**Hand-over after the visit to a hotel and event caterer**

They need a roll-top chafing dish for soup: a round pot kept hot in a water bath, under a lid that rolls back. Guests serve themselves with one hand, and lids on their present units drop or have to be put down somewhere.

- Volume: 3,000 a year. Factory cost about €180.
- Pot: 8 L of soup, with room to ladle. It should stay above 65 °C for two hours without scorching, on at least 1.5 L of water.
- Space: a bay 600 x 600 mm under a glass guard 550 mm above the table. The lid must work inside that.
- Empty mass: 13 kg at most. One person carries it.
- Lid: stays wherever it is let go, needs no more than 20 N at the handle, and never rubs on the pot or what sits with it. Fully open, no part of it may stand above the pot's rim, so that people can ladle from all sides.
- Abuse: guests pull the handle sideways. With 80 N that way the lid must not come off.
- Heat: gel-fuel cans 85 mm across. The usual one is 48 mm high; some sites have stocks of 60 mm cans. Other sites will push in their own electric heater from underneath. It hangs by a top plate 95 mm wide and 3 mm thick, has a body 80 mm wide, and weighs up to 2 kg. We supply neither.
- Washing: lid and vessels come off daily without tools. Expect steam, salt, food acids and dishwasher detergent.
- Transport: it goes up 10 degree ramps on trolleys, sometimes with the lid open, and must not tip.

It stands in front of guests, so it has to look clean from every side.

The designer's answer:

**What the brief asks of the structure**

Eight litres with ladling room means a pot of about 9.3 L to the brim. I load the pot with 110 N (9 kg of soup, a ladle and a resting hand) and the bath with 20 N. With the empty unit (115 N) and a 2 kg heater, the table carries 265 N. The lid brings two more cases: its own weight at any angle, and 80 N sideways on the handle, which my specification raises to 100 N.

**Getting a lid round the pot**

1. **The lid is almost a half sphere.** A drum-shaped lid would also roll, but one wide enough for the same vessels weighs about 2.3 kg and pulls with about 2.5 N m. Holding and moving it takes over 20 N. The dome, 198 mm in outer radius and 0.8 mm thick, brings the whole lid to 1.61 kg.

2. **The axis runs through the middle of the contents, 226 mm above the table.** Everything inside must lie within the swept sphere. The pot's rim is 125 mm above the axis and the fuel hanger 157 mm below. With the axis at the pot's rim, the hanger would need a radius of about 290 mm, and the unit would outgrow both bay and guard. Here the pot's lip lies hypot(142.5, 125) = 189.6 mm from the centre, inside the 195.2 mm of the lid's inner patches.

3. **Friction holds the lid.** Its moment is 1.61 x 9.81 x 0.10 = 1.6 N m. A counterweight on a 50 mm arm would weigh 3.3 kg and break the 13 kg limit. Instead, a locknut in each pivot squeezes three disc springs by 1.2 mm, to about 485 N. They press the shaft's head and a keyed washer on two dry PTFE-lined bush flanges. Four flanges drag with 4 x 485 x 0.12 x 0.010 = 2.3 N m. At the grip, 245 mm out, the hand needs (2.3 + 1.6) / 0.245 = 16 N.

4. **The lid lifts off only when shut.** Each ear carries two 6 mm pins in a slotted shaft head. Shut, the slot lines up with a gap in the top of the surrounding cup; once turned, the cup holds the pins in. A sideways pull springs the thin dome inward, so a pin on the inner ring stands 3.2 mm behind each ear. With the ear against it, 3.5 mm of the ear's pins are still in the slot.

**A ring that can be held only from the front**

5. **The rear rim sinks between the inner ring and the outer band.** That gap, 33 mm wide at the rear, must stay empty but for the end of the pan's key, which reaches 4 mm into it and clears the lid by about 6 mm. Three flat stays in front carry the ring and the shut lid; two plates on edge, 35 mm high, stand just ahead of the ears. The ring is 43 mm deep, because its rear half has no support.

6. **Band and legs are plain 50 x 3 mm strip**, bent without press tools of their own, which serves the cost aim. If an uneven table leaves the full unit on two legs, each takes 133 N about 26.5 mm outside the point where its foot leaves the table: 133 x 26.5 / 75 = 47 MPa, against about 205 MPa yield. A 2 mm base plate ties the feet.

**Closing the bath**

7. **The pot sits in a separate adapter.** At the height of the pot's lip the sphere allows a radius of only 150 mm, while the bath's mouth is 176 mm, so the lip cannot cover the bath. The adapter does so lower down. The pot's 45 degree step centres on its rounded collar.

8. **The pan's sloping ledge is the fill mark**: π x 122.2² x 40 = 1.9 L. The pot's floor hangs below that level, so it heats through water, and through steam once about 0.3 L has boiled off. Above about 2.4 L an empty pot would float.

**Two kinds of heat under one pan**

9. **The tray is set for the 48 mm can.** Its bore is 87 mm, and it leaves 26 mm for the flame. A 60 mm can leaves 14 mm. A lower tray would help it, but take the usual flame further from the pan.

10. **The heater hangs in two shallow rails**, 4.2 mm deep, so that the tall can passes beneath. Their channel is 96.4 mm wide and 3.4 mm high. They open straight to the front, midway between the legs, which stand about 90 mm clear of the heater's plate on each side. If they opened to the rear right, a leg would stand squarely in its way. A key on the pan drops into a notch in the ring, so the rails' deeper end stop cannot land on the hanger.

**Making 3,000 a year**

Stainless 304 should stand up to the washing; 316 would cost more.

- Dome, pot, pan, adapter, tray and caps: deep drawn, since the volume pays for tools. Corners are rounded, and the steps of pot and pan open toward the mouth. The dome's rim is curled after drawing.
- Band and inner ring: laser cut flat with their holes and notch, rolled, butt welded, polished.
- Legs and hanger: bent from flat bar.
- Base plate, stays, cable hook, pivot plates and drive washers: laser cut. The washers' hexagons are broached.
- Knob: moulded in glass-filled PPS, its thread tapped.
- Rails: formed on a multi-slide. End stop: laser cut and bent.
- Ears and handle backing: cut, then pressed to the dome's curve for spot welding.
- Stem, shafts and bosses: turned. The bosses' bores are reamed after welding, which shrinks them.
- Bought: flanged bushes, disc springs, M12 locknuts, M5 x 8 bolts, ear pins, weld pins, blind rivets.

**Assembly**

1. Spot weld the feet to the base plate; weld on the band, and the cable hook inside it.
2. Weld the tray to the hanger, and ear stops and hanger to the inner ring.
3. Weld in stays and ring; polish.
4. Rivet the rails to their stop; weld slide and key to the pan. Lower in pan, adapter and pot.
5. Weld ears, backing and stem to the dome. Then screw on the knob, with heat-resisting glue in its thread.
6. On the bench, weld and ream each boss, fit bushes, shaft, washer, springs and nut, and set the drag.
7. Lay the shut lid on the stays, slide each pivot over its pins, bolt it from inside the band, and screw on the cap.

**Check against the brief**

- Bay: met. 516 mm over the caps; 504 mm deep through the whole swing; the bay has 600 mm each way.
- Guard: met. The handle peaks at 479 mm, under the guard's 550 mm.
- Mass: met. About 11.7 kg adding up the pieces, which is 1 kg over the 10.7 kg in my specification; that mismatch must be put right before release.
- Soup: met. 9.3 L to the brim, so 8 L stands about 22 mm below it.
- Water: met. 1.9 L, where 1.5 L is asked.
- 65 °C for two hours without scorching: to be tested.
- Lid stays put, 20 N: 1.45 times the lid's moment and 16 N by estimate. Both rest on a friction of 0.12; to be tested. Any drag between 1.6 and 3.3 N m serves, and it can be reset under the caps.
- No rubbing: met in normal use. The gap at the adapter's rim is 4.8 mm, and about 1.4 mm with all play taken up. During a hard sideways pull the lid may touch there: its ear can spring in by 3.2 mm, but with pan and adapter pushed over only about 2.4 mm is free. The ear stops must be made longer; then to be tested.
- Open lid below the pot's rim: met. After 160 degrees the stem meets the band; the lid's highest point is at 280 mm, the pot's rim at 351 mm.
- 80 N sideways: missed. The ear stops keep the pins from sliding out endways; to be tested on the thin dome. But with the lid shut, the cups are open at the top, and only weight and friction keep the pull from tipping one side up. The grip is 51 mm above the axis, so 80 N tips with 4.1 N m; the weight holds only 16 x 0.2 = 3.2 N m. A hand-worked catch must close each cup's gap, at the cost of a step in washing. I still have to work out how fingers reach it in the 17 mm between the dome's rim and the band, what keeps it shut, and what keeps it on the stand when the lid is off. The pull is then to be tested with it.
- Cans: both heights fit, but the 60 mm one goes in only from the front. The 14 mm over it is a weak spot; its flame is to be tested.
- Heater: the given plate and body fit the rails and go straight in from the front; to be tested with the sites' own heaters. The 2 kg puts 10 N on each rail's lip; even if only 20 mm of it bears, that is 10 x 6 / (20 x 0.8² / 6) = 28 MPa. The body can hang about 62 mm below its plate before it meets the tray, so I must ask the caterer how deep the heaters are. Their cables must leave at the front, under the band, where the lid never passes. The open lid's front edge ends just below the rails, so a cable left to hang would lie on it. A hook inside the band, beside the front left leg, holds the cable at 181 mm, about 35 mm above the lid's edge there; whether heater and cable clear the lid is to be tested.
- Washing without tools: met. The shut lid lifts out of its cups, and pot, adapter and pan only rest in place.
- Steam, salt, food acids, detergent: to be tested. Every piece but the PPS knob is stainless, the bushes with a PTFE lining and the locknuts with a nylon ring.
- Clean from every side: missed in small details. The bolts' ends show, flush, in the pivot plates; below the band, the slide's open end, the cable hook and the base plate's weld marks can be seen from the front, and two rivet heads from the rear. I'll ask the caterer whether these may stay.
- Ramp: met. The feet reach 146 mm behind the centre and the open lid shifts the balance by 14 mm, so it tips at about atan(132 / 226) = 30 degrees.
- Cost: not costed; the pieces and the work must be priced against the €180 before release. The plain strip frame, 304, thin drawn shells and friction pivots serve it.

Three more points stay open. The ring's unsupported rear half needs a load test against twist, with the notch cut in it. And the lid, rolled right back, hangs like a bowl round the fuel can: air then comes in over its front edge, and the can is changed with the lid shut. Whether the flame gets enough air there must be tested before release. The fire can also heat the handle that guests grasp. A steel grip would pass that heat on to the hand, so the knob is of glass-filled PPS, which stands about 200 °C. The 39 mm stem behind it is still bare steel, and fingers round the knob can touch it. The temperatures of dome, stem and knob must be measured with the lid open; if the stem gets too hot to touch, it needs a sleeve.

Still to be drawn into the model below:

- Before release: the catches and the longer ear stops.
- Also before release: whatever the caterer's answer on looks calls for.

design.py (build123d, millimetres) builds the pieces and their assembly, and ends with product, the parts list, where each made piece names the folder of its shop programs. Its other words: bodies: what moves as one, the first standing still; joins: how the copies of a body hold; joints: a tree, each at 0 in the pose drawn; after: joints that move first; holds_by: the pair that keeps a setting, or hand, or load; flexible: thin and springy; stops: copies that meet at the end of a range; order: each copy with the way it comes from, and how far; show: about six seconds of the product at work; set: formed after fitting; comes_out: pulls right out; carries: the load of its use; yearly: how many are made in a year; spec: the ratings, loads, sizes and flows of such a product; turn: leaves its place by turning.

FILE: design.py
"""Round roll-top soup chafer, 9 L, in polished stainless steel."""
from math import acos, asin, atan2, cos, degrees, hypot, radians, sin, sqrt, tan

from build123d import *


# Stand
FRAME_T = 3
AXIS_Z = 226  # the lid's axis, through the centre of its sphere
BAND_R, BAND_H = 220, 50
BAND_FLAT_X, BAND_KINK, BAND_BEND_R = 220, 31, 4  # the kink: the angle of each flat's corners
BAND_FLAT_Y = (BAND_R - BAND_FLAT_X * cos(radians(BAND_KINK))) / sin(radians(BAND_KINK))
BAND_IN = BAND_R - FRAME_T
LEG_W, LEG_BEND_R, LEG_TOE, LEG_ANGLE = 50, 25, 70, 43
LEG_ANGLES = [-LEG_ANGLE, 180 + LEG_ANGLE, 180 - LEG_ANGLE, LEG_ANGLE]  # the front pair first
LEG_OUT = sqrt(BAND_IN**2 - (LEG_W / 2) ** 2)  # both edges touch the band
STAY_TOP = AXIS_Z + BAND_H / 2  # the shut lid lies on the three front stays
STAY_ANGLES = [-90, *LEG_ANGLES[:2]]
LEG_H = STAY_TOP - FRAME_T
BASE_T, BASE_W, BASE_D, BASE_CROP = 2, 198, 194, 38
SPOT_D, SPOT_DEPTH, SPOT_RADII, SPOT_PITCH = 3, 0.3, (82, 105), 26  # the spot welds' dents are engraved by the laser
RING_R, RING_TOP, RING_H = 184, 257, 43
NOTCH_W, NOTCH_MOUTH, NOTCH_DEPTH = 8, 24, 24  # in the ring's top edge, at the rear; it takes the pan's key
SIDE_STAY_Y, SIDE_STAY_H = 52, 35  # on edge, just in front of the ears
SIDE_STAY_X = sqrt(RING_R**2 - SIDE_STAY_Y**2)
HOOK_ANGLE, HOOK_W, HOOK_LAP, HOOK_DROP, HOOK_ARM, HOOK_GAP, HOOK_CORNER_R = -125, 22, 15, 26, 6, 11, 2  # holds a heater's cable above the open lid's edge
HOOK_X = sqrt(BAND_IN**2 - (HOOK_W / 2) ** 2)
HANGER_W, HANGER_T, HANGER_Z, HANGER_FLAT, HANGER_SLOPE, HANGER_BEND_R = 20, 3, 69, 136, 39, 8
HANGER_TOP = 236  # lap inside the ring
HANGER_X = sqrt((RING_R - FRAME_T) ** 2 - (HANGER_W / 2) ** 2)
HANGER_KNEE = HANGER_Z + (HANGER_X - HANGER_FLAT / 2) * tan(radians(HANGER_SLOPE))

# Vessels: radii and heights of their undersides
WALL, DRAW_R = 0.8, 4
TRAY_T, TRAY_R, TRAY_H, TRAY_LIP_R, TRAY_BEND_R = 1, 44.5, 9, 47, 2  # for a fuel can 85 across; one 48 high leaves 26 for the flame, one 60 high 14
PAN_Z, PAN_R, PAN_FLOOR_R = 147, 123, 8
PAN_RIM_R, PAN_SKIRT, PAN_SKIRT_R = 186, 5.5, 2
PAN_LEDGE_Z, PAN_LEDGE_R, PAN_LEDGE_SLOPE = 187, 5, 9  # the ledge is the fill mark, at 1.9 L
PAN_MOUTH_R, PAN_STEP_R = 176, 12  # wide upper bath
KEY_D, KEY_L, KEY_DROP = 6, 12, 20  # a pin above the slide's stop; out of its notch it rides on the ring and keeps the slide off the hanger
ADAPTER_TOP, ADAPTER_R, ADAPTER_SHOULDER_R, ADAPTER_SKIRT, ADAPTER_PLAY = 304, 160, 14, 4.5, 0.5
COLLAR_H, COLLAR_BEND_R, POT_PLAY = 7, 2, 1  # the adapter's hole is turned down
POT_T, POT_TOP, POT_R, POT_LIP_R = 1, 351, 137.5, 142.5  # 9.3 L to the brim
POT_Z, POT_LOW_R, POT_FLOOR_R, POT_STEP_R = 182, 133.5, 32, 3  # it dips 19 into 2 L of water, and stays down empty in up to 2.4 L
COLLAR_R = POT_LOW_R + POT_PLAY
POT_STEP_Z = ADAPTER_TOP - POT_PLAY - (COLLAR_BEND_R + WALL) * (2 - sqrt(2))  # a 45 degree step centres the pot on the collar's round edge

# Heater slide, from the middle of the pan's floor; x runs toward its stop, at the rear, and the heater comes in from the front
SLIDE_W, SLIDE_H, SLIDE_FRONT, SLIDE_TURN = 98, 21, 145, 90
RAIL_T, RAIL_BEND_R, STOP_T, STOP_BEND_R = 0.8, 0.8, 1.2, 1.2
RAIL_BACK, RAIL_FRONT, RAIL_H, RAIL_FLANGE, RAIL_LIP = -42, 95, 4.2, 13, 6  # for a heater's flange; a can 60 high passes under them
RAIL_CHEEK, RAIL_TAB, RAIL_RELIEF = 23, 13, 2  # the cheek's root, and its tab for the rivet
LIP_END = RAIL_FRONT - RAIL_CHEEK - RAIL_RELIEF
HOOD_W, HOOD_L, HOOD_SLOPE, HOOD_DROP, HOOD_CROP = 128, 42, 10, 8, 7
RIVET_D, RIVET_HOLE, RIVET_Y, RIVET_Z = 3.2, 3.3, 43, -15.5

# Lid, drawn shut about the centre of its sphere
DOME_R, DOME_T, BEAD_R, BEAD_CURL = 198, 0.8, 2.2, 300
DOME_IN = DOME_R - DOME_T
RIM_Z = STAY_TOP - AXIS_Z
PATCH_T, PATCH_CORNER_R = 2, 6  # ears and handle backing are dished to the dome, and spot welded inside it
EAR_R, EAR_W, EAR_LAP = 17, 70, 20
PIN_D, PIN_L, PIN_PITCH, PIN_HOLE = 6, 10, 18, 6.05  # two ISO 2338 pins in each ear
EAR_STOP_L = 8  # a weld pin on the inner ring behind each ear; when the dome springs inward, it keeps the ear's pins in their slot
STEM_D, STEM_L, STEM_ANGLE, STEM_FOOT_D, STEM_FOOT_L = 11, 39, 12, 12, 8
STEM_SPIGOT_D, STEM_SPIGOT_L, STEM_HOLE = 10, DOME_T + PATCH_T, 10.3
BACKING_L, BACKING_W = 110, 22  # it carries the stem
STEM_THREAD, STEM_PITCH, STEM_THREAD_L = 8, 1.25, 11
KNOB_D, KNOB_H, KNOB_EDGE_R, KNOB_BORE = 40, 16, 5, 12  # of plastic, since the fire can heat the stem
LID_OPEN = 66
BAND_EDGE = hypot(BAND_R, BAND_H / 2)
LID_TRAVEL = 180 - STEM_ANGLE - degrees(atan2(BAND_H / 2, BAND_R) + asin(STEM_D / 2 / BAND_EDGE))

# Pivots; each piece's z runs outward along the lid's axis. An ear's pins lie in the slot of a shaft's head, which turns in the boss's cup.
# Shut, the lid lifts off through the gap in the top of each cup; once it is turned, the cups hold the pins in.
# The locknut squeezes three disc springs to 485 N, and they press head and drive washer on the PTFE flanges of two dry bushes.
# The four flanges drag with 2.3 N m against the lid's 1.6 N m, and the hand needs 16 N. The cap unscrews to set the drag.
PLATE_L, PLATE_T, PLATE_CORNER_R, BOLT_Y = 78, 5, 2, 30
CAP_D, CAP_L, CAP_T, CAP_BEND_R = 48, 33, 2, 6
CAP_THREAD, CAP_PITCH, CAP_THREAD_L = 45, 1, 7
BOLT_D, BOLT_HOLE, BAND_HOLE, CUT_PLAY, CHAMFER = 5, 5.5, 35, 0.3, 0.5  # the band's hole leaves room for the boss's weld
BOSS_D, BOSS_FLANGE, CUP_D, GAP_W, GAP_DEPTH = 30, 5, 24.5, 8, 8
BUSH_BORE, BUSH_D, BUSH_L, BUSH_FLANGE_D, BUSH_FLANGE = 15, 17, 9, 23, 1  # ISO 3547 flanged bush, pressed into an H7 bore
HEAD_D, HEAD_L, SLOT_W, LID_FLOAT = 24, 10, 6.1, 1  # the pins' ends stand free in the slots
SHAFT_L, SHAFT_D, HEX_AF, HEX_D, SHAFT_FLOAT = 56, 14.96, 13, 14.5, 0.5  # its shoulders stand free, so the stack can close up
SHAFT_THREAD, SHAFT_PITCH, SHAFT_THREAD_L, SHAFT_CHAMFER = 12, 1.75, 17, 1.2
DRIVE_D, DRIVE_T, DRIVE_PLAY = 28, 4, 0.05  # its hexagon is broached
DISC_OD, DISC_ID, DISC_T, DISC_H, DISC_SQUEEZE, DISCS = 25, 12.2, 0.7, 1.6, 0.4, 3  # DIN 2093 C 25, in series
BAND_FLAT_IN = BAND_FLAT_X - FRAME_T
PIN_X = DOME_IN - PATCH_T
SHAFT_X = DOME_R + 0.5  # the head and the cup begin just outside the dome
SLOT_DEPTH = PIN_X + PIN_L + LID_FLOAT - SHAFT_X
CUP_DEPTH = HEAD_L + BUSH_FLANGE
CAP_X = BAND_FLAT_X + PLATE_T
BOSS_L = CAP_X - SHAFT_X
DRIVE_X = CAP_X + BOSS_FLANGE + BUSH_FLANGE
DISC_X = DRIVE_X + DRIVE_T
NUT_X = DISC_X + DISCS * (DISC_H - DISC_SQUEEZE)
JOURNAL_TO, SHAFT_STEP = DRIVE_X - SHAFT_FLOAT - SHAFT_X, DISC_X - SHAFT_FLOAT - SHAFT_X

UP = (Align.CENTER, Align.CENTER, Align.MIN)
DOWN = (Align.CENTER, Align.CENTER, Align.MAX)


def section(line, t):
    """The cut through a sheet: the line is one face, the metal lies to its left."""
    with BuildSketch() as cut:
        with BuildLine():
            add(line)
            offset(amount=t, side=Side.LEFT)
        make_face()
    return cut.sketch


def drawn(line, t):
    """A round drawn shell, from the (radius, height) line of its underside."""
    with BuildPart() as shell:
        with BuildSketch(Plane.XZ):
            add(section(line, t))
        revolve(axis=Axis.Z)
    return shell.part


def pivot_holes():
    """The holes in a flat of the band, for the boss and the bolts."""
    with BuildSketch() as holes:
        Circle(BAND_HOLE / 2)
        with GridLocations(2 * BOLT_Y, 0, 2, 1):
            Circle(BOLT_HOLE / 2)
    return holes.sketch


def make_band():
    x, y = BAND_R * cos(radians(BAND_KINK)), BAND_R * sin(radians(BAND_KINK))  # where a tangent leaves the circle
    side = [(x, -y), (BAND_FLAT_X, -BAND_FLAT_Y), (BAND_FLAT_X, BAND_FLAT_Y), (x, y)]
    with BuildPart() as band:
        with BuildSketch():
            Circle(BAND_R)
            Rectangle(2 * x, 2 * BAND_R, mode=Mode.INTERSECT)
            Polygon(*side, *[(-u, -v) for u, v in side], align=None)
            fillet([v for v in vertices() if abs(v.X) > BAND_FLAT_X - 1], BAND_BEND_R + FRAME_T)
            offset(amount=-FRAME_T, mode=Mode.SUBTRACT)
        extrude(amount=BAND_H / 2, both=True)
        with BuildSketch(Plane.YZ):
            add(pivot_holes())
        extrude(amount=BAND_R, both=True, mode=Mode.SUBTRACT)
    return band.part


def make_leg():
    line = FilletPolyline((LEG_TOE, 0), (LEG_OUT, 0), (LEG_OUT, LEG_H), radius=LEG_BEND_R + FRAME_T)
    with BuildPart() as leg:
        with BuildSketch(Plane.XZ):
            add(section(line, FRAME_T))
        extrude(amount=LEG_W / 2, both=True)
    return leg.part


def spot_places():
    """Four spot welds on each foot."""
    return [Vector(r, side * SPOT_PITCH / 2).rotate(Axis.Z, a) for a in LEG_ANGLES for r in SPOT_RADII for side in (-1, 1)]


def make_base_plate():
    with BuildPart() as base:
        with BuildSketch():
            Rectangle(BASE_W, BASE_D)
            chamfer(vertices(), BASE_CROP)
            fillet(vertices(), BASE_T)
        extrude(amount=BASE_T)
        with BuildSketch(Plane.XY.offset(BASE_T)):
            with Locations(spot_places()):
                Circle(SPOT_D / 2)
        extrude(amount=-SPOT_DEPTH, mode=Mode.SUBTRACT)
    return base.part


def make_stay():
    with BuildPart() as stay:
        with BuildSketch():
            Circle(BAND_IN)
            Circle(RING_R, mode=Mode.SUBTRACT)
            Rectangle(BAND_R, LEG_W, align=(Align.MIN, Align.CENTER), mode=Mode.INTERSECT)
        extrude(amount=FRAME_T)
    return stay.part


def make_side_stay():
    with BuildPart() as stay:
        Box(BAND_FLAT_IN - SIDE_STAY_X, SIDE_STAY_H, FRAME_T, align=UP)
    return stay.part


def make_cable_hook():
    """Flat, with its origin at the band's lower edge; the cable is laid in from the side, over the lip."""
    x, trough = HOOK_W / 2, HOOK_W / 2 - HOOK_ARM
    with BuildPart() as hook:
        with BuildSketch():
            Polygon((-x, HOOK_LAP), (-x, -HOOK_DROP), (x, -HOOK_DROP), (x, -HOOK_GAP), (trough, -HOOK_GAP), (trough, HOOK_ARM - HOOK_DROP),
                    (-trough, HOOK_ARM - HOOK_DROP), (-trough, 0), (x, 0), (x, HOOK_LAP), align=None)
            fillet(vertices(), HOOK_CORNER_R)
        extrude(amount=-FRAME_T)
    return hook.part


def notch():
    """It flares upward, to lead the key in; the origin is the middle of its mouth."""
    with BuildSketch() as cut:
        Polygon((-NOTCH_MOUTH / 2, 0), (-NOTCH_W / 2, -NOTCH_DEPTH), (NOTCH_W / 2, -NOTCH_DEPTH), (NOTCH_MOUTH / 2, 0), align=None)
        fillet(vertices().group_by(Axis.Y)[0], FRAME_T)
    return cut.sketch


def make_inner_ring():
    with BuildPart() as ring:
        with BuildSketch(Plane.XY.offset(RING_TOP - AXIS_Z)):
            Circle(RING_R)
            Circle(RING_R - FRAME_T, mode=Mode.SUBTRACT)
        extrude(amount=-RING_H)
        with BuildSketch(Pos(0, 0, RING_TOP - AXIS_Z) * Rot(0, 0, SLIDE_TURN) * Plane.YZ.location):
            add(notch())
        extrude(amount=RING_R, mode=Mode.SUBTRACT)
    return ring.part


def make_hanger():
    arm = [(HANGER_FLAT / 2, HANGER_Z), (HANGER_X, HANGER_KNEE), (HANGER_X, HANGER_TOP)]
    line = FilletPolyline(*[(-x, z) for x, z in arm[::-1]], *arm, radius=HANGER_BEND_R + HANGER_T)
    with BuildPart() as hanger:
        with BuildSketch(Plane.XZ):
            add(section(line, HANGER_T))
        extrude(amount=HANGER_W / 2, both=True)
    return hanger.part


def tray_line():
    lip = TRAY_H - TRAY_T
    return FilletPolyline((0, 0), (TRAY_R, 0), (TRAY_R, lip), (TRAY_LIP_R, lip), radius=[TRAY_BEND_R + TRAY_T, TRAY_BEND_R])


def make_fuel_tray():
    return drawn(tray_line(), TRAY_T)


def pan_line():
    ledge, top = PAN_LEDGE_Z - PAN_Z, RING_TOP - PAN_Z
    step = ledge + (PAN_MOUTH_R - PAN_R) * tan(radians(PAN_LEDGE_SLOPE))
    return FilletPolyline((0, 0), (PAN_R, 0), (PAN_R, ledge), (PAN_MOUTH_R, step), (PAN_MOUTH_R, top), (PAN_RIM_R, top), (PAN_RIM_R, top - PAN_SKIRT),
                          radius=[PAN_FLOOR_R, PAN_LEDGE_R, PAN_STEP_R, DRAW_R, PAN_SKIRT_R])


def make_water_pan():
    return drawn(pan_line(), WALL)


def adapter_line():
    """From the collar round its hole to the upright skirt that centres it on the pan's rim."""
    top, collar, skirt = ADAPTER_TOP - RING_TOP - 2 * WALL, COLLAR_R + WALL, PAN_RIM_R + WALL + ADAPTER_PLAY
    return FilletPolyline((collar, top - COLLAR_H), (collar, top), (ADAPTER_R, top), (ADAPTER_R, 0), (skirt, 0), (skirt, -ADAPTER_SKIRT),
                          radius=[COLLAR_BEND_R, ADAPTER_SHOULDER_R, DRAW_R + WALL, PAN_SKIRT_R + WALL])


def make_adapter():
    return drawn(adapter_line(), WALL)


def pot_line():
    step, lip = POT_STEP_Z - POT_Z, POT_TOP - POT_Z - POT_T
    return FilletPolyline((0, 0), (POT_LOW_R, 0), (POT_LOW_R, step), (POT_R, step + POT_R - POT_LOW_R), (POT_R, lip), (POT_LIP_R, lip),
                          radius=[POT_FLOOR_R, POT_STEP_R, POT_STEP_R + POT_T, DRAW_R])


def make_soup_pot():
    return drawn(pot_line(), POT_T)


def rail_web():
    """Corners (x, z) of a rail's flat web, between its bends; past the lip it deepens to a cheek, which slopes under the hood."""
    bend = RAIL_T + RAIL_BEND_R
    nose, tab_top = SLIDE_FRONT - STOP_T - bend, -HOOD_DROP - STOP_T - STOP_BEND_R
    return [(RAIL_BACK, -bend), (RAIL_BACK, bend - RAIL_H), (LIP_END + RAIL_RELIEF, bend - RAIL_H),
            (nose - RAIL_RELIEF, -SLIDE_H), (nose, -SLIDE_H), (nose, tab_top), (RAIL_FRONT, -bend)]


def make_right_rail():
    y, bend, front = SLIDE_W / 2, RAIL_T + RAIL_BEND_R, SLIDE_FRONT - STOP_T
    lip = FilletPolyline((y - RAIL_LIP, -RAIL_H), (y, -RAIL_H), (y, -RAIL_H / 2), radius=bend)
    flange = FilletPolyline((y, -RAIL_H / 2), (y, -RAIL_T), (y + RAIL_FLANGE, -RAIL_T), radius=RAIL_BEND_R)
    tab = FilletPolyline((front, y - RAIL_TAB), (front, y), (front - 2 * bend, y), radius=bend)
    with BuildPart() as rail:
        for line, end in ((flange, RAIL_FRONT), (lip, LIP_END)):
            with BuildSketch(Plane.YZ.offset(RAIL_BACK)):
                add(section(line, RAIL_T))
            extrude(amount=end - RAIL_BACK)
        with BuildSketch(Plane.XZ.offset(-y)):
            Polygon(*rail_web(), align=None)
        extrude(amount=RAIL_T)
        with BuildSketch(Plane.XY.offset(-SLIDE_H)):
            add(section(tab, RAIL_T))
        extrude(amount=SLIDE_H - HOOD_DROP - STOP_T - STOP_BEND_R)
        with Locations(Plane.YZ.offset(front)), Locations((RIVET_Y, RIVET_Z)):
            Hole(RIVET_HOLE / 2, RAIL_T)
    return rail.part


def make_left_rail():
    return mirror(make_right_rail(), Plane.XZ)


HOOD_SETBACK = (STOP_T + STOP_BEND_R) * tan(radians(90 - HOOD_SLOPE) / 2)  # from the sharp corner to the bend's ends
HOOD = Pos(SLIDE_FRONT, 0, -HOOD_DROP) * Rot(0, HOOD_SLOPE, 0) * Pos(-HOOD_SETBACK, 0)


def hood_outline():
    """Corners of the stop's sloping hood; x runs from the end of the bend, back under the pan."""
    half = [(0, SLIDE_W / 2), (-HOOD_CROP, HOOD_W / 2), (HOOD_CROP - HOOD_L, HOOD_W / 2), (-HOOD_L, SLIDE_W / 2)]
    return half + [(x, -y) for x, y in half[::-1]]


def make_slide_stop():
    corner = Vector(SLIDE_FRONT, -HOOD_DROP)
    back = Vector(-1, 0).rotate(Axis.Z, -HOOD_SLOPE)
    line = FilletPolyline((SLIDE_FRONT, -SLIDE_H), corner, corner + back * HOOD_CROP, radius=STOP_T + STOP_BEND_R)
    with BuildPart() as stop:
        with BuildSketch(Plane.XZ):
            add(section(line, STOP_T))
        extrude(amount=SLIDE_W / 2, both=True)
        with BuildSketch(HOOD):
            Polygon(*hood_outline(), align=None)
        extrude(amount=-STOP_T)
        with Locations(Plane.YZ.offset(SLIDE_FRONT)), Locations((-RIVET_Y, RIVET_Z), (RIVET_Y, RIVET_Z)):
            Hole(RIVET_HOLE / 2, STOP_T)
    return stop.part


def dome_line():
    """Down to where the bead begins."""
    return JernArc((0, DOME_IN), (1, 0), DOME_IN, -degrees(acos((RIM_Z + BEAD_R) / (DOME_IN + BEAD_R))))


HANDLE = Rot(90 - STEM_ANGLE, 0, 0)  # z along the stem


def make_dome():
    """The rim curls outward to a bead, which lies on the stays."""
    wall = dome_line()
    bead = JernArc(wall @ 1, wall % 1, BEAD_R, BEAD_CURL)
    with BuildPart() as dome:
        with BuildSketch(Plane.XZ):
            add([section(wall, DOME_T), section(bead, DOME_T)])
        revolve(axis=Axis.Z)
        with Locations(HANDLE * Pos(0, 0, DOME_R)):
            Hole(STEM_HOLE / 2, 2 * DOME_T)
    return dome.part


def patch_line():
    """The hollow face of a patch that fits the inside of the dome."""
    return JernArc((0, DOME_IN - PATCH_T), (1, 0), DOME_IN - PATCH_T, -20)


def dished(outline):
    dish = drawn(patch_line(), PATCH_T)
    with BuildPart() as patch:
        add(dish)
        extrude(outline, DOME_R, mode=Mode.INTERSECT)
    return patch.part


def ear_outline():
    half = [(EAR_R, -EAR_R), (EAR_R, EAR_R / 2), (EAR_W / 2, RIM_Z), (EAR_W / 2, RIM_Z + EAR_LAP)]
    with BuildSketch() as ear:
        Polygon(*half, *[(-x, y) for x, y in half[::-1]], align=None)
        fillet(vertices().filter_by_position(Axis.Y, 0, DOME_R), PATCH_CORNER_R)
        Rectangle(2 * EAR_R, EAR_R, align=(Align.CENTER, Align.MAX), mode=Mode.SUBTRACT)
        Circle(EAR_R)
        with GridLocations(0, PIN_PITCH, 1, 2):
            Circle(PIN_HOLE / 2, mode=Mode.SUBTRACT)
    return ear.sketch


def make_ear():
    return dished(ear_outline())


def backing_outline():
    with BuildSketch() as backing:
        RectangleRounded(BACKING_L, BACKING_W, PATCH_CORNER_R)
        Circle(STEM_HOLE / 2, mode=Mode.SUBTRACT)
    return backing.sketch

def make_handle_backing():
    return dished(backing_outline())


def make_handle_stem():
    with BuildPart() as stem:
        Cylinder(STEM_FOOT_D / 2, STEM_FOOT_L, align=UP)
        chamfer(edges().sort_by(Axis.Z)[-1], (STEM_FOOT_D - STEM_D) / 2)
        Cylinder(STEM_D / 2, STEM_L, align=UP)
        Cylinder(STEM_THREAD / 2, STEM_L + STEM_THREAD_L, align=UP)
        chamfer(edges().sort_by(Axis.Z)[-1], SHAFT_CHAMFER)
        Cylinder(STEM_SPIGOT_D / 2, STEM_SPIGOT_L, align=DOWN)
    return stem.part


def make_handle_knob():
    with BuildPart() as knob:
        Cylinder(KNOB_D / 2, KNOB_H, align=UP)
        fillet(edges().filter_by(GeomType.CIRCLE), KNOB_EDGE_R)
        Cylinder(STEM_THREAD / 2, KNOB_BORE, align=UP, mode=Mode.SUBTRACT)
    return knob.part


def make_pivot_boss():
    """Welded in the pivot plate, with the gap up. Its cup holds the shaft's head, its bore two bushes, and its flange is threaded for the cap."""
    with BuildPart() as boss:
        Cylinder(BOSS_D / 2, BOSS_L, align=DOWN)
        Cylinder(CAP_THREAD / 2, BOSS_FLANGE, align=UP)
        with Locations(Plane.XY.offset(-BOSS_L).reverse()):
            CounterBoreHole(BUSH_D / 2, CUP_D / 2, CUP_DEPTH)
        chamfer(edges().filter_by(GeomType.CIRCLE).group_by(SortBy.RADIUS)[0], BUSH_FLANGE)
        chamfer([end.outer_wire().edge() for end in faces().filter_by(Axis.Z).sort_by(Axis.Z)[::3]], CHAMFER)
        with Locations((0, 0, -BOSS_L)):
            Box(GAP_W, BOSS_D, GAP_DEPTH, align=(Align.CENTER, Align.MIN, Align.MIN), mode=Mode.SUBTRACT)
    return boss.part


def make_pivot_shaft():
    """From its inner end: the slotted head, the journal, the hexagon for the drive washer, the thread."""
    with BuildPart() as shaft:
        Cylinder(SHAFT_D / 2, JOURNAL_TO, align=UP)
        chamfer(edges().sort_by(Axis.Z)[-1], (SHAFT_D - HEX_D) / 2)
        with BuildSketch():
            RegularPolygon(HEX_AF / 2, 6, major_radius=False)
            Circle(HEX_D / 2, mode=Mode.INTERSECT)
        extrude(amount=SHAFT_STEP)
        Cylinder(HEAD_D / 2, HEAD_L, align=UP)
        Cylinder(SHAFT_THREAD / 2, SHAFT_L, align=UP)
        chamfer(edges().sort_by(Axis.Z)[-1], SHAFT_CHAMFER)
        Box(SLOT_W, HEAD_D, SLOT_DEPTH, align=UP, mode=Mode.SUBTRACT)
    return shaft.part

def make_drive_washer():
    with BuildPart() as washer:
        with BuildSketch():
            Circle(DRIVE_D / 2)
            RegularPolygon((HEX_AF + DRIVE_PLAY) / 2, 6, major_radius=False, mode=Mode.SUBTRACT)
        extrude(amount=DRIVE_T)
    return washer.part


def make_pivot_plate():
    with BuildPart() as plate:
        with BuildSketch():
            RectangleRounded(PLATE_L, BAND_H, PLATE_CORNER_R)
            Circle((BOSS_D + CUT_PLAY) / 2, mode=Mode.SUBTRACT)
        extrude(amount=PLATE_T)
        with GridLocations(2 * BOLT_Y, 0, 2, 1):
            Hole(BOLT_D / 2)
    return plate.part


def cap_line():
    top, inside = CAP_L - CAP_T, CAP_D / 2 - CAP_T
    return FilletPolyline((0, top), (inside, top), (inside, 0), radius=CAP_BEND_R - CAP_T)


def make_pivot_cap():
    cup = drawn(cap_line(), CAP_T)
    with BuildPart() as cap:
        add(cup)
        Cylinder(CAP_THREAD / 2, CAP_THREAD_L, align=UP, mode=Mode.SUBTRACT)
    return cap.part


# Bought parts
def make_disc_spring():
    cone = DISC_H - DISC_T
    with BuildPart() as disc:
        with BuildSketch(Plane.XZ):
            Polygon((DISC_OD / 2, 0), (DISC_OD / 2, DISC_T), (DISC_ID / 2, DISC_H), (DISC_ID / 2, cone), align=None)
        revolve(axis=Axis.Z)
    return disc.part


def make_friction_bush():
    with BuildPart() as bush:
        Cylinder(BUSH_FLANGE_D / 2, BUSH_FLANGE, align=UP)
        Cylinder(BUSH_D / 2, BUSH_L - BUSH_FLANGE, align=DOWN)
        Hole(BUSH_BORE / 2)
        fillet(edges().group_by(Axis.Z)[-1].sort_by(SortBy.RADIUS)[0], 0.9 * BUSH_FLANGE)
    return bush.part


def make_locknut():
    with BuildPart() as nut:
        with BuildSketch():
            RegularPolygon(18 / 2, 6, major_radius=False)
        extrude(amount=10.8)
        Cylinder(16.9 / 2, 14.4, align=UP)
        Hole(SHAFT_THREAD / 2)
    return nut.part


def make_plate_bolt():
    with BuildPart() as bolt:
        with BuildSketch():
            RegularPolygon(8 / 2, 6, major_radius=False)
        extrude(amount=3.5)
        Cylinder(BOLT_D / 2, FRAME_T + PLATE_T, align=DOWN)
    return bolt.part


def make_ear_pin():
    with BuildPart() as pin:
        Cylinder(PIN_D / 2, PIN_L, align=UP)
        chamfer(edges().filter_by(GeomType.CIRCLE), 0.6)
    return pin.part


def weld_pin(length):
    with BuildPart() as pin:
        Cylinder(7.5 / 2, 1, align=UP)
        Cylinder(KEY_D / 2, length, align=UP)
    return pin.part


def make_pan_key():
    return weld_pin(KEY_L)


def make_ear_stop():
    return weld_pin(EAR_STOP_L)


def make_rivet():
    with BuildPart() as rivet:
        Cylinder(6.7 / 2, 1.3, align=UP)
        fillet(edges().sort_by(Axis.Z)[-1], 0.85)
        Cylinder(RIVET_D / 2, STOP_T + RAIL_T, align=DOWN)
        with Locations((0, 0, -STOP_T - RAIL_T)):
            Cylinder(4.6 / 2, RIVET_D, align=DOWN)  # the blind end, as set
        with Locations((0, 0, 1.3)):
            Hole(1, 0.9)
    return rivet.part


if __name__ == "__main__":
    axis = Pos(0, 0, AXIS_Z)
    lid = axis * Rot(-LID_OPEN, 0, 0)
    slide = Pos(0, 0, PAN_Z) * Rot(0, 0, SLIDE_TURN)
    sides = [Rot(0, 0, a) * Plane.YZ.location for a in (0, 180)]
    flip = Rot(180, 0, 0)

    def on_pivots(x, frame=axis, places=((0, 0),)):
        return [frame * side * Pos(*place, x) for side in sides for place in places]

    bolts, pins = [(-BOLT_Y, 0), (BOLT_Y, 0)], [(0, -PIN_PITCH / 2), (0, PIN_PITCH / 2)]
    sink = DISCS * DISC_SQUEEZE / (DISCS + 1)  # the discs are drawn free, each so far into its neighbours
    discs = [Pos(0, 0, k * (DISC_H - sink) - sink) * (Pos(0, 0, DISC_H) * flip if k % 2 else Pos()) for k in range(DISCS)]
    side_stay = (SIDE_STAY_X + BAND_FLAT_IN) / 2
    stem_seat = sqrt(DOME_R**2 - (STEM_HOLE / 2) ** 2)

    assembly = Compound(children=[
        axis * make_band(),  # Band-1
        *[Rot(0, 0, a) * make_leg() for a in LEG_ANGLES],  # Leg
        Pos(0, 0, FRAME_T) * make_base_plate(),  # Base plate-1
        *[Rot(0, 0, a) * Pos(0, 0, LEG_H) * make_stay() for a in STAY_ANGLES],  # Stay
        *[Pos(x, -SIDE_STAY_Y, RING_TOP - RING_H + SIDE_STAY_H / 2) * Rot(90, 0, 0) * make_side_stay() for x in (side_stay, -side_stay)],  # Side stay
        axis * Rot(0, 0, HOOK_ANGLE) * Plane.YZ.location * Pos(0, -BAND_H / 2, HOOK_X) * make_cable_hook(),  # Cable hook-1
        axis * make_inner_ring(),  # Inner ring-1
        *[at * make_ear_stop() for at in on_pivots(RING_R)],  # Ear stop
        Location() * make_hanger(),  # Hanger-1
        Pos(0, 0, HANGER_Z + HANGER_T) * make_fuel_tray(),  # Fuel tray-1
        Pos(0, 0, PAN_Z) * make_water_pan(),  # Water pan-1
        slide * Pos(PAN_MOUTH_R, 0, RING_TOP - KEY_DROP - PAN_Z) * Rot(0, 90, 0) * make_pan_key(),  # Pan key-1
        slide * make_right_rail(),  # Right rail-1
        slide * make_left_rail(),  # Left rail-1
        slide * make_slide_stop(),  # Slide stop-1
        *[slide * Pos(SLIDE_FRONT, y, RIVET_Z) * Rot(0, 90, 0) * make_rivet() for y in (RIVET_Y, -RIVET_Y)],  # Rivet
        Pos(0, 0, RING_TOP + WALL) * make_adapter(),  # Adapter-1
        Pos(0, 0, POT_Z) * make_soup_pot(),  # Soup pot-1
        lid * make_dome(),  # Dome-1
        *[at * make_ear() for at in on_pivots(0, lid)],  # Ear
        *[at * make_ear_pin() for at in on_pivots(PIN_X, lid, pins)],  # Ear pin
        lid * HANDLE * Pos(0, 0, stem_seat) * make_handle_stem(),  # Handle stem-1
        lid * HANDLE * Pos(0, 0, stem_seat + STEM_L) * make_handle_knob(),  # Handle knob-1
        lid * HANDLE * make_handle_backing(),  # Handle backing-1
        *[at * make_pivot_plate() for at in on_pivots(BAND_FLAT_X)],  # Pivot plate
        *[at * make_pivot_boss() for at in on_pivots(CAP_X)],  # Pivot boss
        *[at * flip * make_friction_bush() for at in on_pivots(SHAFT_X + CUP_DEPTH)],  # Friction bush
        *[at * make_friction_bush() for at in on_pivots(CAP_X + BOSS_FLANGE)],  # Friction bush
        *[at * make_pivot_shaft() for at in on_pivots(SHAFT_X, lid)],  # Pivot shaft
        *[at * make_drive_washer() for at in on_pivots(DRIVE_X, lid)],  # Drive washer
        *[at * disc * make_disc_spring() for at in on_pivots(DISC_X, lid) for disc in discs],  # Disc spring
        *[at * make_locknut() for at in on_pivots(NUT_X, lid)],  # Locknut
        *[at * make_pivot_cap() for at in on_pivots(CAP_X)],  # Pivot cap
        *[at * flip * make_plate_bolt() for at in on_pivots(BAND_FLAT_IN, places=bolts)],  # Plate bolt
    ])

STEEL, SPRING_STEEL, BRIGHT = "stainless steel 304", "stainless spring steel 301", "polished stainless steel"
POLISHED = ["Band", "Leg", "Base plate", "Stay", "Side stay", "Inner ring", "Hanger", "Fuel tray", "Water pan", "Adapter", "Soup pot",
            "Right rail", "Left rail", "Slide stop", "Dome", "Ear", "Handle backing", "Handle stem", "Cable hook", "Pivot plate", "Pivot cap"]
PLAIN = ["Pivot boss", "Pivot shaft", "Drive washer"]
A2 = {"material": STEEL, "finish": "stainless steel"}
OUTWARD = {1: [1, 0, 0], 2: [-1, 0, 0]}  # the right pivot, then the left
INWARD = {1: OUTWARD[2], 2: OUTWARD[1]}
ABOVE, BELOW = [0, 0, 1], [0, 0, -1]
TO_STOP = [cos(radians(SLIDE_TURN)), sin(radians(SLIDE_TURN)), 0]
ALONG_STEM = [0, -cos(radians(LID_OPEN + STEM_ANGLE)), sin(radians(LID_OPEN + STEM_ANGLE))]
UNDER_STEM = [-c for c in ALONG_STEM]
TO_CROWN = [0, sin(radians(LID_OPEN)), cos(radians(LID_OPEN))]
STACKS = {n: [f"Drive washer-{n}", *[f"Disc spring-{DISCS * (n - 1) + k + 1}" for k in range(DISCS)], f"Locknut-{n}"] for n in (1, 2)}


def put(names, way, travel):
    return {"put": names.split(", "), "from": way, "travel": travel}


def thread(d, pitch, start, end, male=True):
    return {"male": male, "d": d, "pitch": pitch, "from": [0, 0, start], "to": [0, 0, end]}


pieces = {name: {"folder": name.lower().replace(" ", "_"), "material": STEEL, "finish": BRIGHT if name in POLISHED else "stainless steel"}
          for name in POLISHED + PLAIN}
pieces["Pivot shaft"]["threads"] = [thread(SHAFT_THREAD, SHAFT_PITCH, SHAFT_L - SHAFT_THREAD_L, SHAFT_L)]
pieces["Pivot boss"]["threads"] = [thread(CAP_THREAD, CAP_PITCH, 0, BOSS_FLANGE)]
pieces["Pivot cap"]["threads"] = [thread(CAP_THREAD, CAP_PITCH, 0, CAP_THREAD_L, male=False)]
pieces["Handle stem"]["threads"] = [thread(STEM_THREAD, STEM_PITCH, STEM_L, STEM_L + STEM_THREAD_L)]
pieces["Handle knob"] = {"folder": "handle_knob", "material": "glass-filled PPS plastic", "finish": "black plastic",
                         "threads": [thread(STEM_THREAD, STEM_PITCH, 0, KNOB_BORE, male=False)]}

product = {
    "name": "Round roll-top soup chafer, 9 L",
    "yearly": 3000,
    "pieces": {
        **pieces,
        "Friction bush": {"bought": "flanged composite bush 15 x 17 x 9, flange 23, stainless backed", "material": "stainless steel strip with PTFE lining",
                          "finish": "stainless steel", "grams": 4.8},
        "Disc spring": {"bought": "disc spring DIN 2093 C, 25 x 12.2 x 0.7, 600 N, stainless", "material": SPRING_STEEL,
                        "finish": "stainless steel", "grams": 2.1, "flexible": True},
        "Locknut": {"bought": "ISO7040 M12", **A2},
        "Plate bolt": {"bought": "ISO4017 M5x8", **A2},
        "Ear pin": {"bought": "ISO2338 6x10", **A2},
        "Pan key": {"bought": "weld pin 6 x 12, ISO 13918 UT, stainless A2", **A2, "grams": 2.8},
        "Ear stop": {"bought": "weld pin 6 x 8, ISO 13918 UT, stainless A2", **A2, "grams": 1.9},
        "Rivet": {"bought": "stainless blind rivet 3.2 x 6, dome, grip 0.5 to 3", **A2, "grams": 0.6, "set": True},
    },
    "bodies": {
        "stand": ["Band-1"],
        "shafts": ["Pivot shaft-1", "Pivot shaft-2", *STACKS[1], *STACKS[2]],
        "lid": ["Dome-1", "Handle backing-1", "Handle stem-1", "Handle knob-1", "Ear-1", "Ear-2", *[f"Ear pin-{n}" for n in (1, 2, 3, 4)]],
    },
    "joins": [
        # Spot welds
        *[[f"Leg-{n}", "Base plate-1", "weld"] for n in (1, 2, 3, 4)],
        ["Fuel tray-1", "Hanger-1", "weld"], ["Right rail-1", "Water pan-1", "weld"], ["Left rail-1", "Water pan-1", "weld"],
        *[[patch, "Dome-1", "weld"] for patch in ("Ear-1", "Ear-2", "Handle backing-1")],
        # TIG welds
        *[[f"Leg-{n}", "Band-1", "weld"] for n in (1, 2, 3, 4)],
        *[[stay, other, "weld"] for stay in ("Stay-1", "Stay-2", "Stay-3", "Side stay-1", "Side stay-2") for other in ("Band-1", "Inner ring-1")],
        *[[f"Pivot boss-{n}", f"Pivot plate-{n}", "weld"] for n in (1, 2)],  # behind the plate only; the bore is reamed afterwards
        *[[f"Ear pin-{n}", f"Ear-{(n + 1) // 2}", "weld"] for n in (1, 2, 3, 4)],  # plug welds, from inside
        ["Hanger-1", "Inner ring-1", "weld"], ["Cable hook-1", "Band-1", "weld"],
        ["Handle stem-1", "Handle backing-1", "weld"], ["Handle stem-1", "Dome-1", "weld"],  # a plug weld, and a seal round the foot
        # Stud welds
        ["Pan key-1", "Water pan-1", "weld"], *[[f"Ear stop-{n}", "Inner ring-1", "weld"] for n in (1, 2)],
        # Press fits; the bushes are sold oversize
        *[[f"Friction bush-{n + k}", f"Pivot boss-{n}", "press"] for n in (1, 2) for k in (0, 2)],
        # The vessels lift out for washing
        ["Water pan-1", "Inner ring-1", "rests"], ["Adapter-1", "Water pan-1", "rests"], ["Soup pot-1", "Adapter-1", "rests"],
    ],
    "joints": [{"name": "lid", "type": "hinge", "on": "stand", "moves": "shafts", "at": [0, 0, AXIS_Z], "axis": [-1, 0, 0],
                "range": [-LID_OPEN, LID_TRAVEL - LID_OPEN],
                "holds_by": ["Friction bush-3", "Drive washer-1"]},  # all four bushes drag, on both heads and both drive washers
               {"name": "lift", "type": "slide", "on": "shafts", "moves": "lid", "at": [0, 0, AXIS_Z], "axis": TO_CROWN,
                "range": [0, 120], "after": {"lid": -LID_OPEN}, "comes_out": True, "holds_by": "hand"}],
    "stops": [{"joint": "lid", "at": -LID_OPEN, "between": ["Dome-1", "Stay-1"]},  # it lies on Stay-2 and Stay-3 too
              {"joint": "lid", "at": LID_TRAVEL - LID_OPEN, "between": ["Handle stem-1", "Band-1"]}],
    "order": [
        {"put": ["Base plate-1"]},
        put("Leg-1, Leg-2, Leg-3, Leg-4", BELOW, 260),
        put("Band-1", ABOVE, 60),
        put("Cable hook-1", BELOW, 40),
        put("Stay-1, Stay-2, Stay-3, Side stay-1, Side stay-2", ABOVE, 50),
        {"group": "carrier", "steps": [
            {"put": ["Inner ring-1"]},
            *[put(f"Ear stop-{n}", OUTWARD[n], 20) for n in (1, 2)],
            put("Hanger-1", BELOW, 40), put("Fuel tray-1", ABOVE, 190)]},
        put("@carrier", ABOVE, 190),
        {"group": "slide", "steps": [
            {"put": ["Slide stop-1"]},
            put("Right rail-1, Left rail-1", [-c for c in TO_STOP], 60),
            put("Rivet-1, Rivet-2", TO_STOP, 20)]},
        {"group": "bath", "steps": [{"put": ["Water pan-1"]}, put("Pan key-1", TO_STOP, 20), put("@slide", BELOW, 20)]},
        put("@bath", ABOVE, 140),
        put("Adapter-1", ABOVE, 20),
        put("Soup pot-1", ABOVE, 160),
        *[{"group": f"ear {n}", "steps": [{"put": [f"Ear-{n}"]}, put(f"Ear pin-{2 * n - 1}, Ear pin-{2 * n}", OUTWARD[n], 10)]} for n in (1, 2)],
        {"group": "cover", "steps": [
            {"put": ["Dome-1"]},
            *[put(f"@ear {n}", INWARD[n], 30) for n in (1, 2)],
            put("Handle backing-1", UNDER_STEM, 20),
            put("Handle stem-1", ALONG_STEM, 20),
            put("Handle knob-1", ALONG_STEM, 20)]},
        {**put("@cover", ABOVE, 160), "turn": {"at": [0, 0, AXIS_Z], "axis": [1, 0, 0], "angle": LID_OPEN}},
        # Each pivot is built and set on the bench, then slid over its ear's pins and bolted on
        *[step for n in (1, 2) for step in (
            {"group": f"pivot {n}", "steps": [
                {"put": [f"Pivot plate-{n}"]},
                put(f"Pivot boss-{n}", OUTWARD[n], 30),
                put(f"Friction bush-{n}", INWARD[n], 25),
                put(f"Friction bush-{n + 2}", OUTWARD[n], 10),
                put(f"Pivot shaft-{n}", INWARD[n], 60),
                *[put(name, OUTWARD[n], 30) for name in STACKS[n]]]},
            put(f"@pivot {n}", OUTWARD[n], 30),
            {"put": [f"Plate bolt-{2 * n - 1}", f"Plate bolt-{2 * n}"], "path": [[9 * INWARD[n][0], 0, 0], [0, 0, -40]]},
            put(f"Pivot cap-{n}", OUTWARD[n], 35))],
    ],
    "show": [{"move": {"lid": -LID_OPEN}, "seconds": 1.5}, {"move": {"lid": 90 - LID_OPEN}, "seconds": 1.5},
             {"move": {"lid": LID_TRAVEL - LID_OPEN}, "seconds": 1.5}, {"move": {"lid": 0}, "seconds": 1.5}],
    "carries": [{"on": ["Soup pot-1"], "newtons": 110, "at": [0, 0, POT_Z + POT_T]}, {"on": ["Water pan-1"], "newtons": 20, "at": [0, 0, PAN_Z + WALL]}],
    "spec": {"grams": 10700, "size": [2 * (CAP_X + CAP_L), None, None],
             "loads": [{"joint": "lid", "newtons": 100}, {"on": "Handle knob-1", "newtons": 100, "way": [1, 0, 0]},
                       {"on": "Fuel tray-1", "newtons": 100, "way": BELOW}]},
}
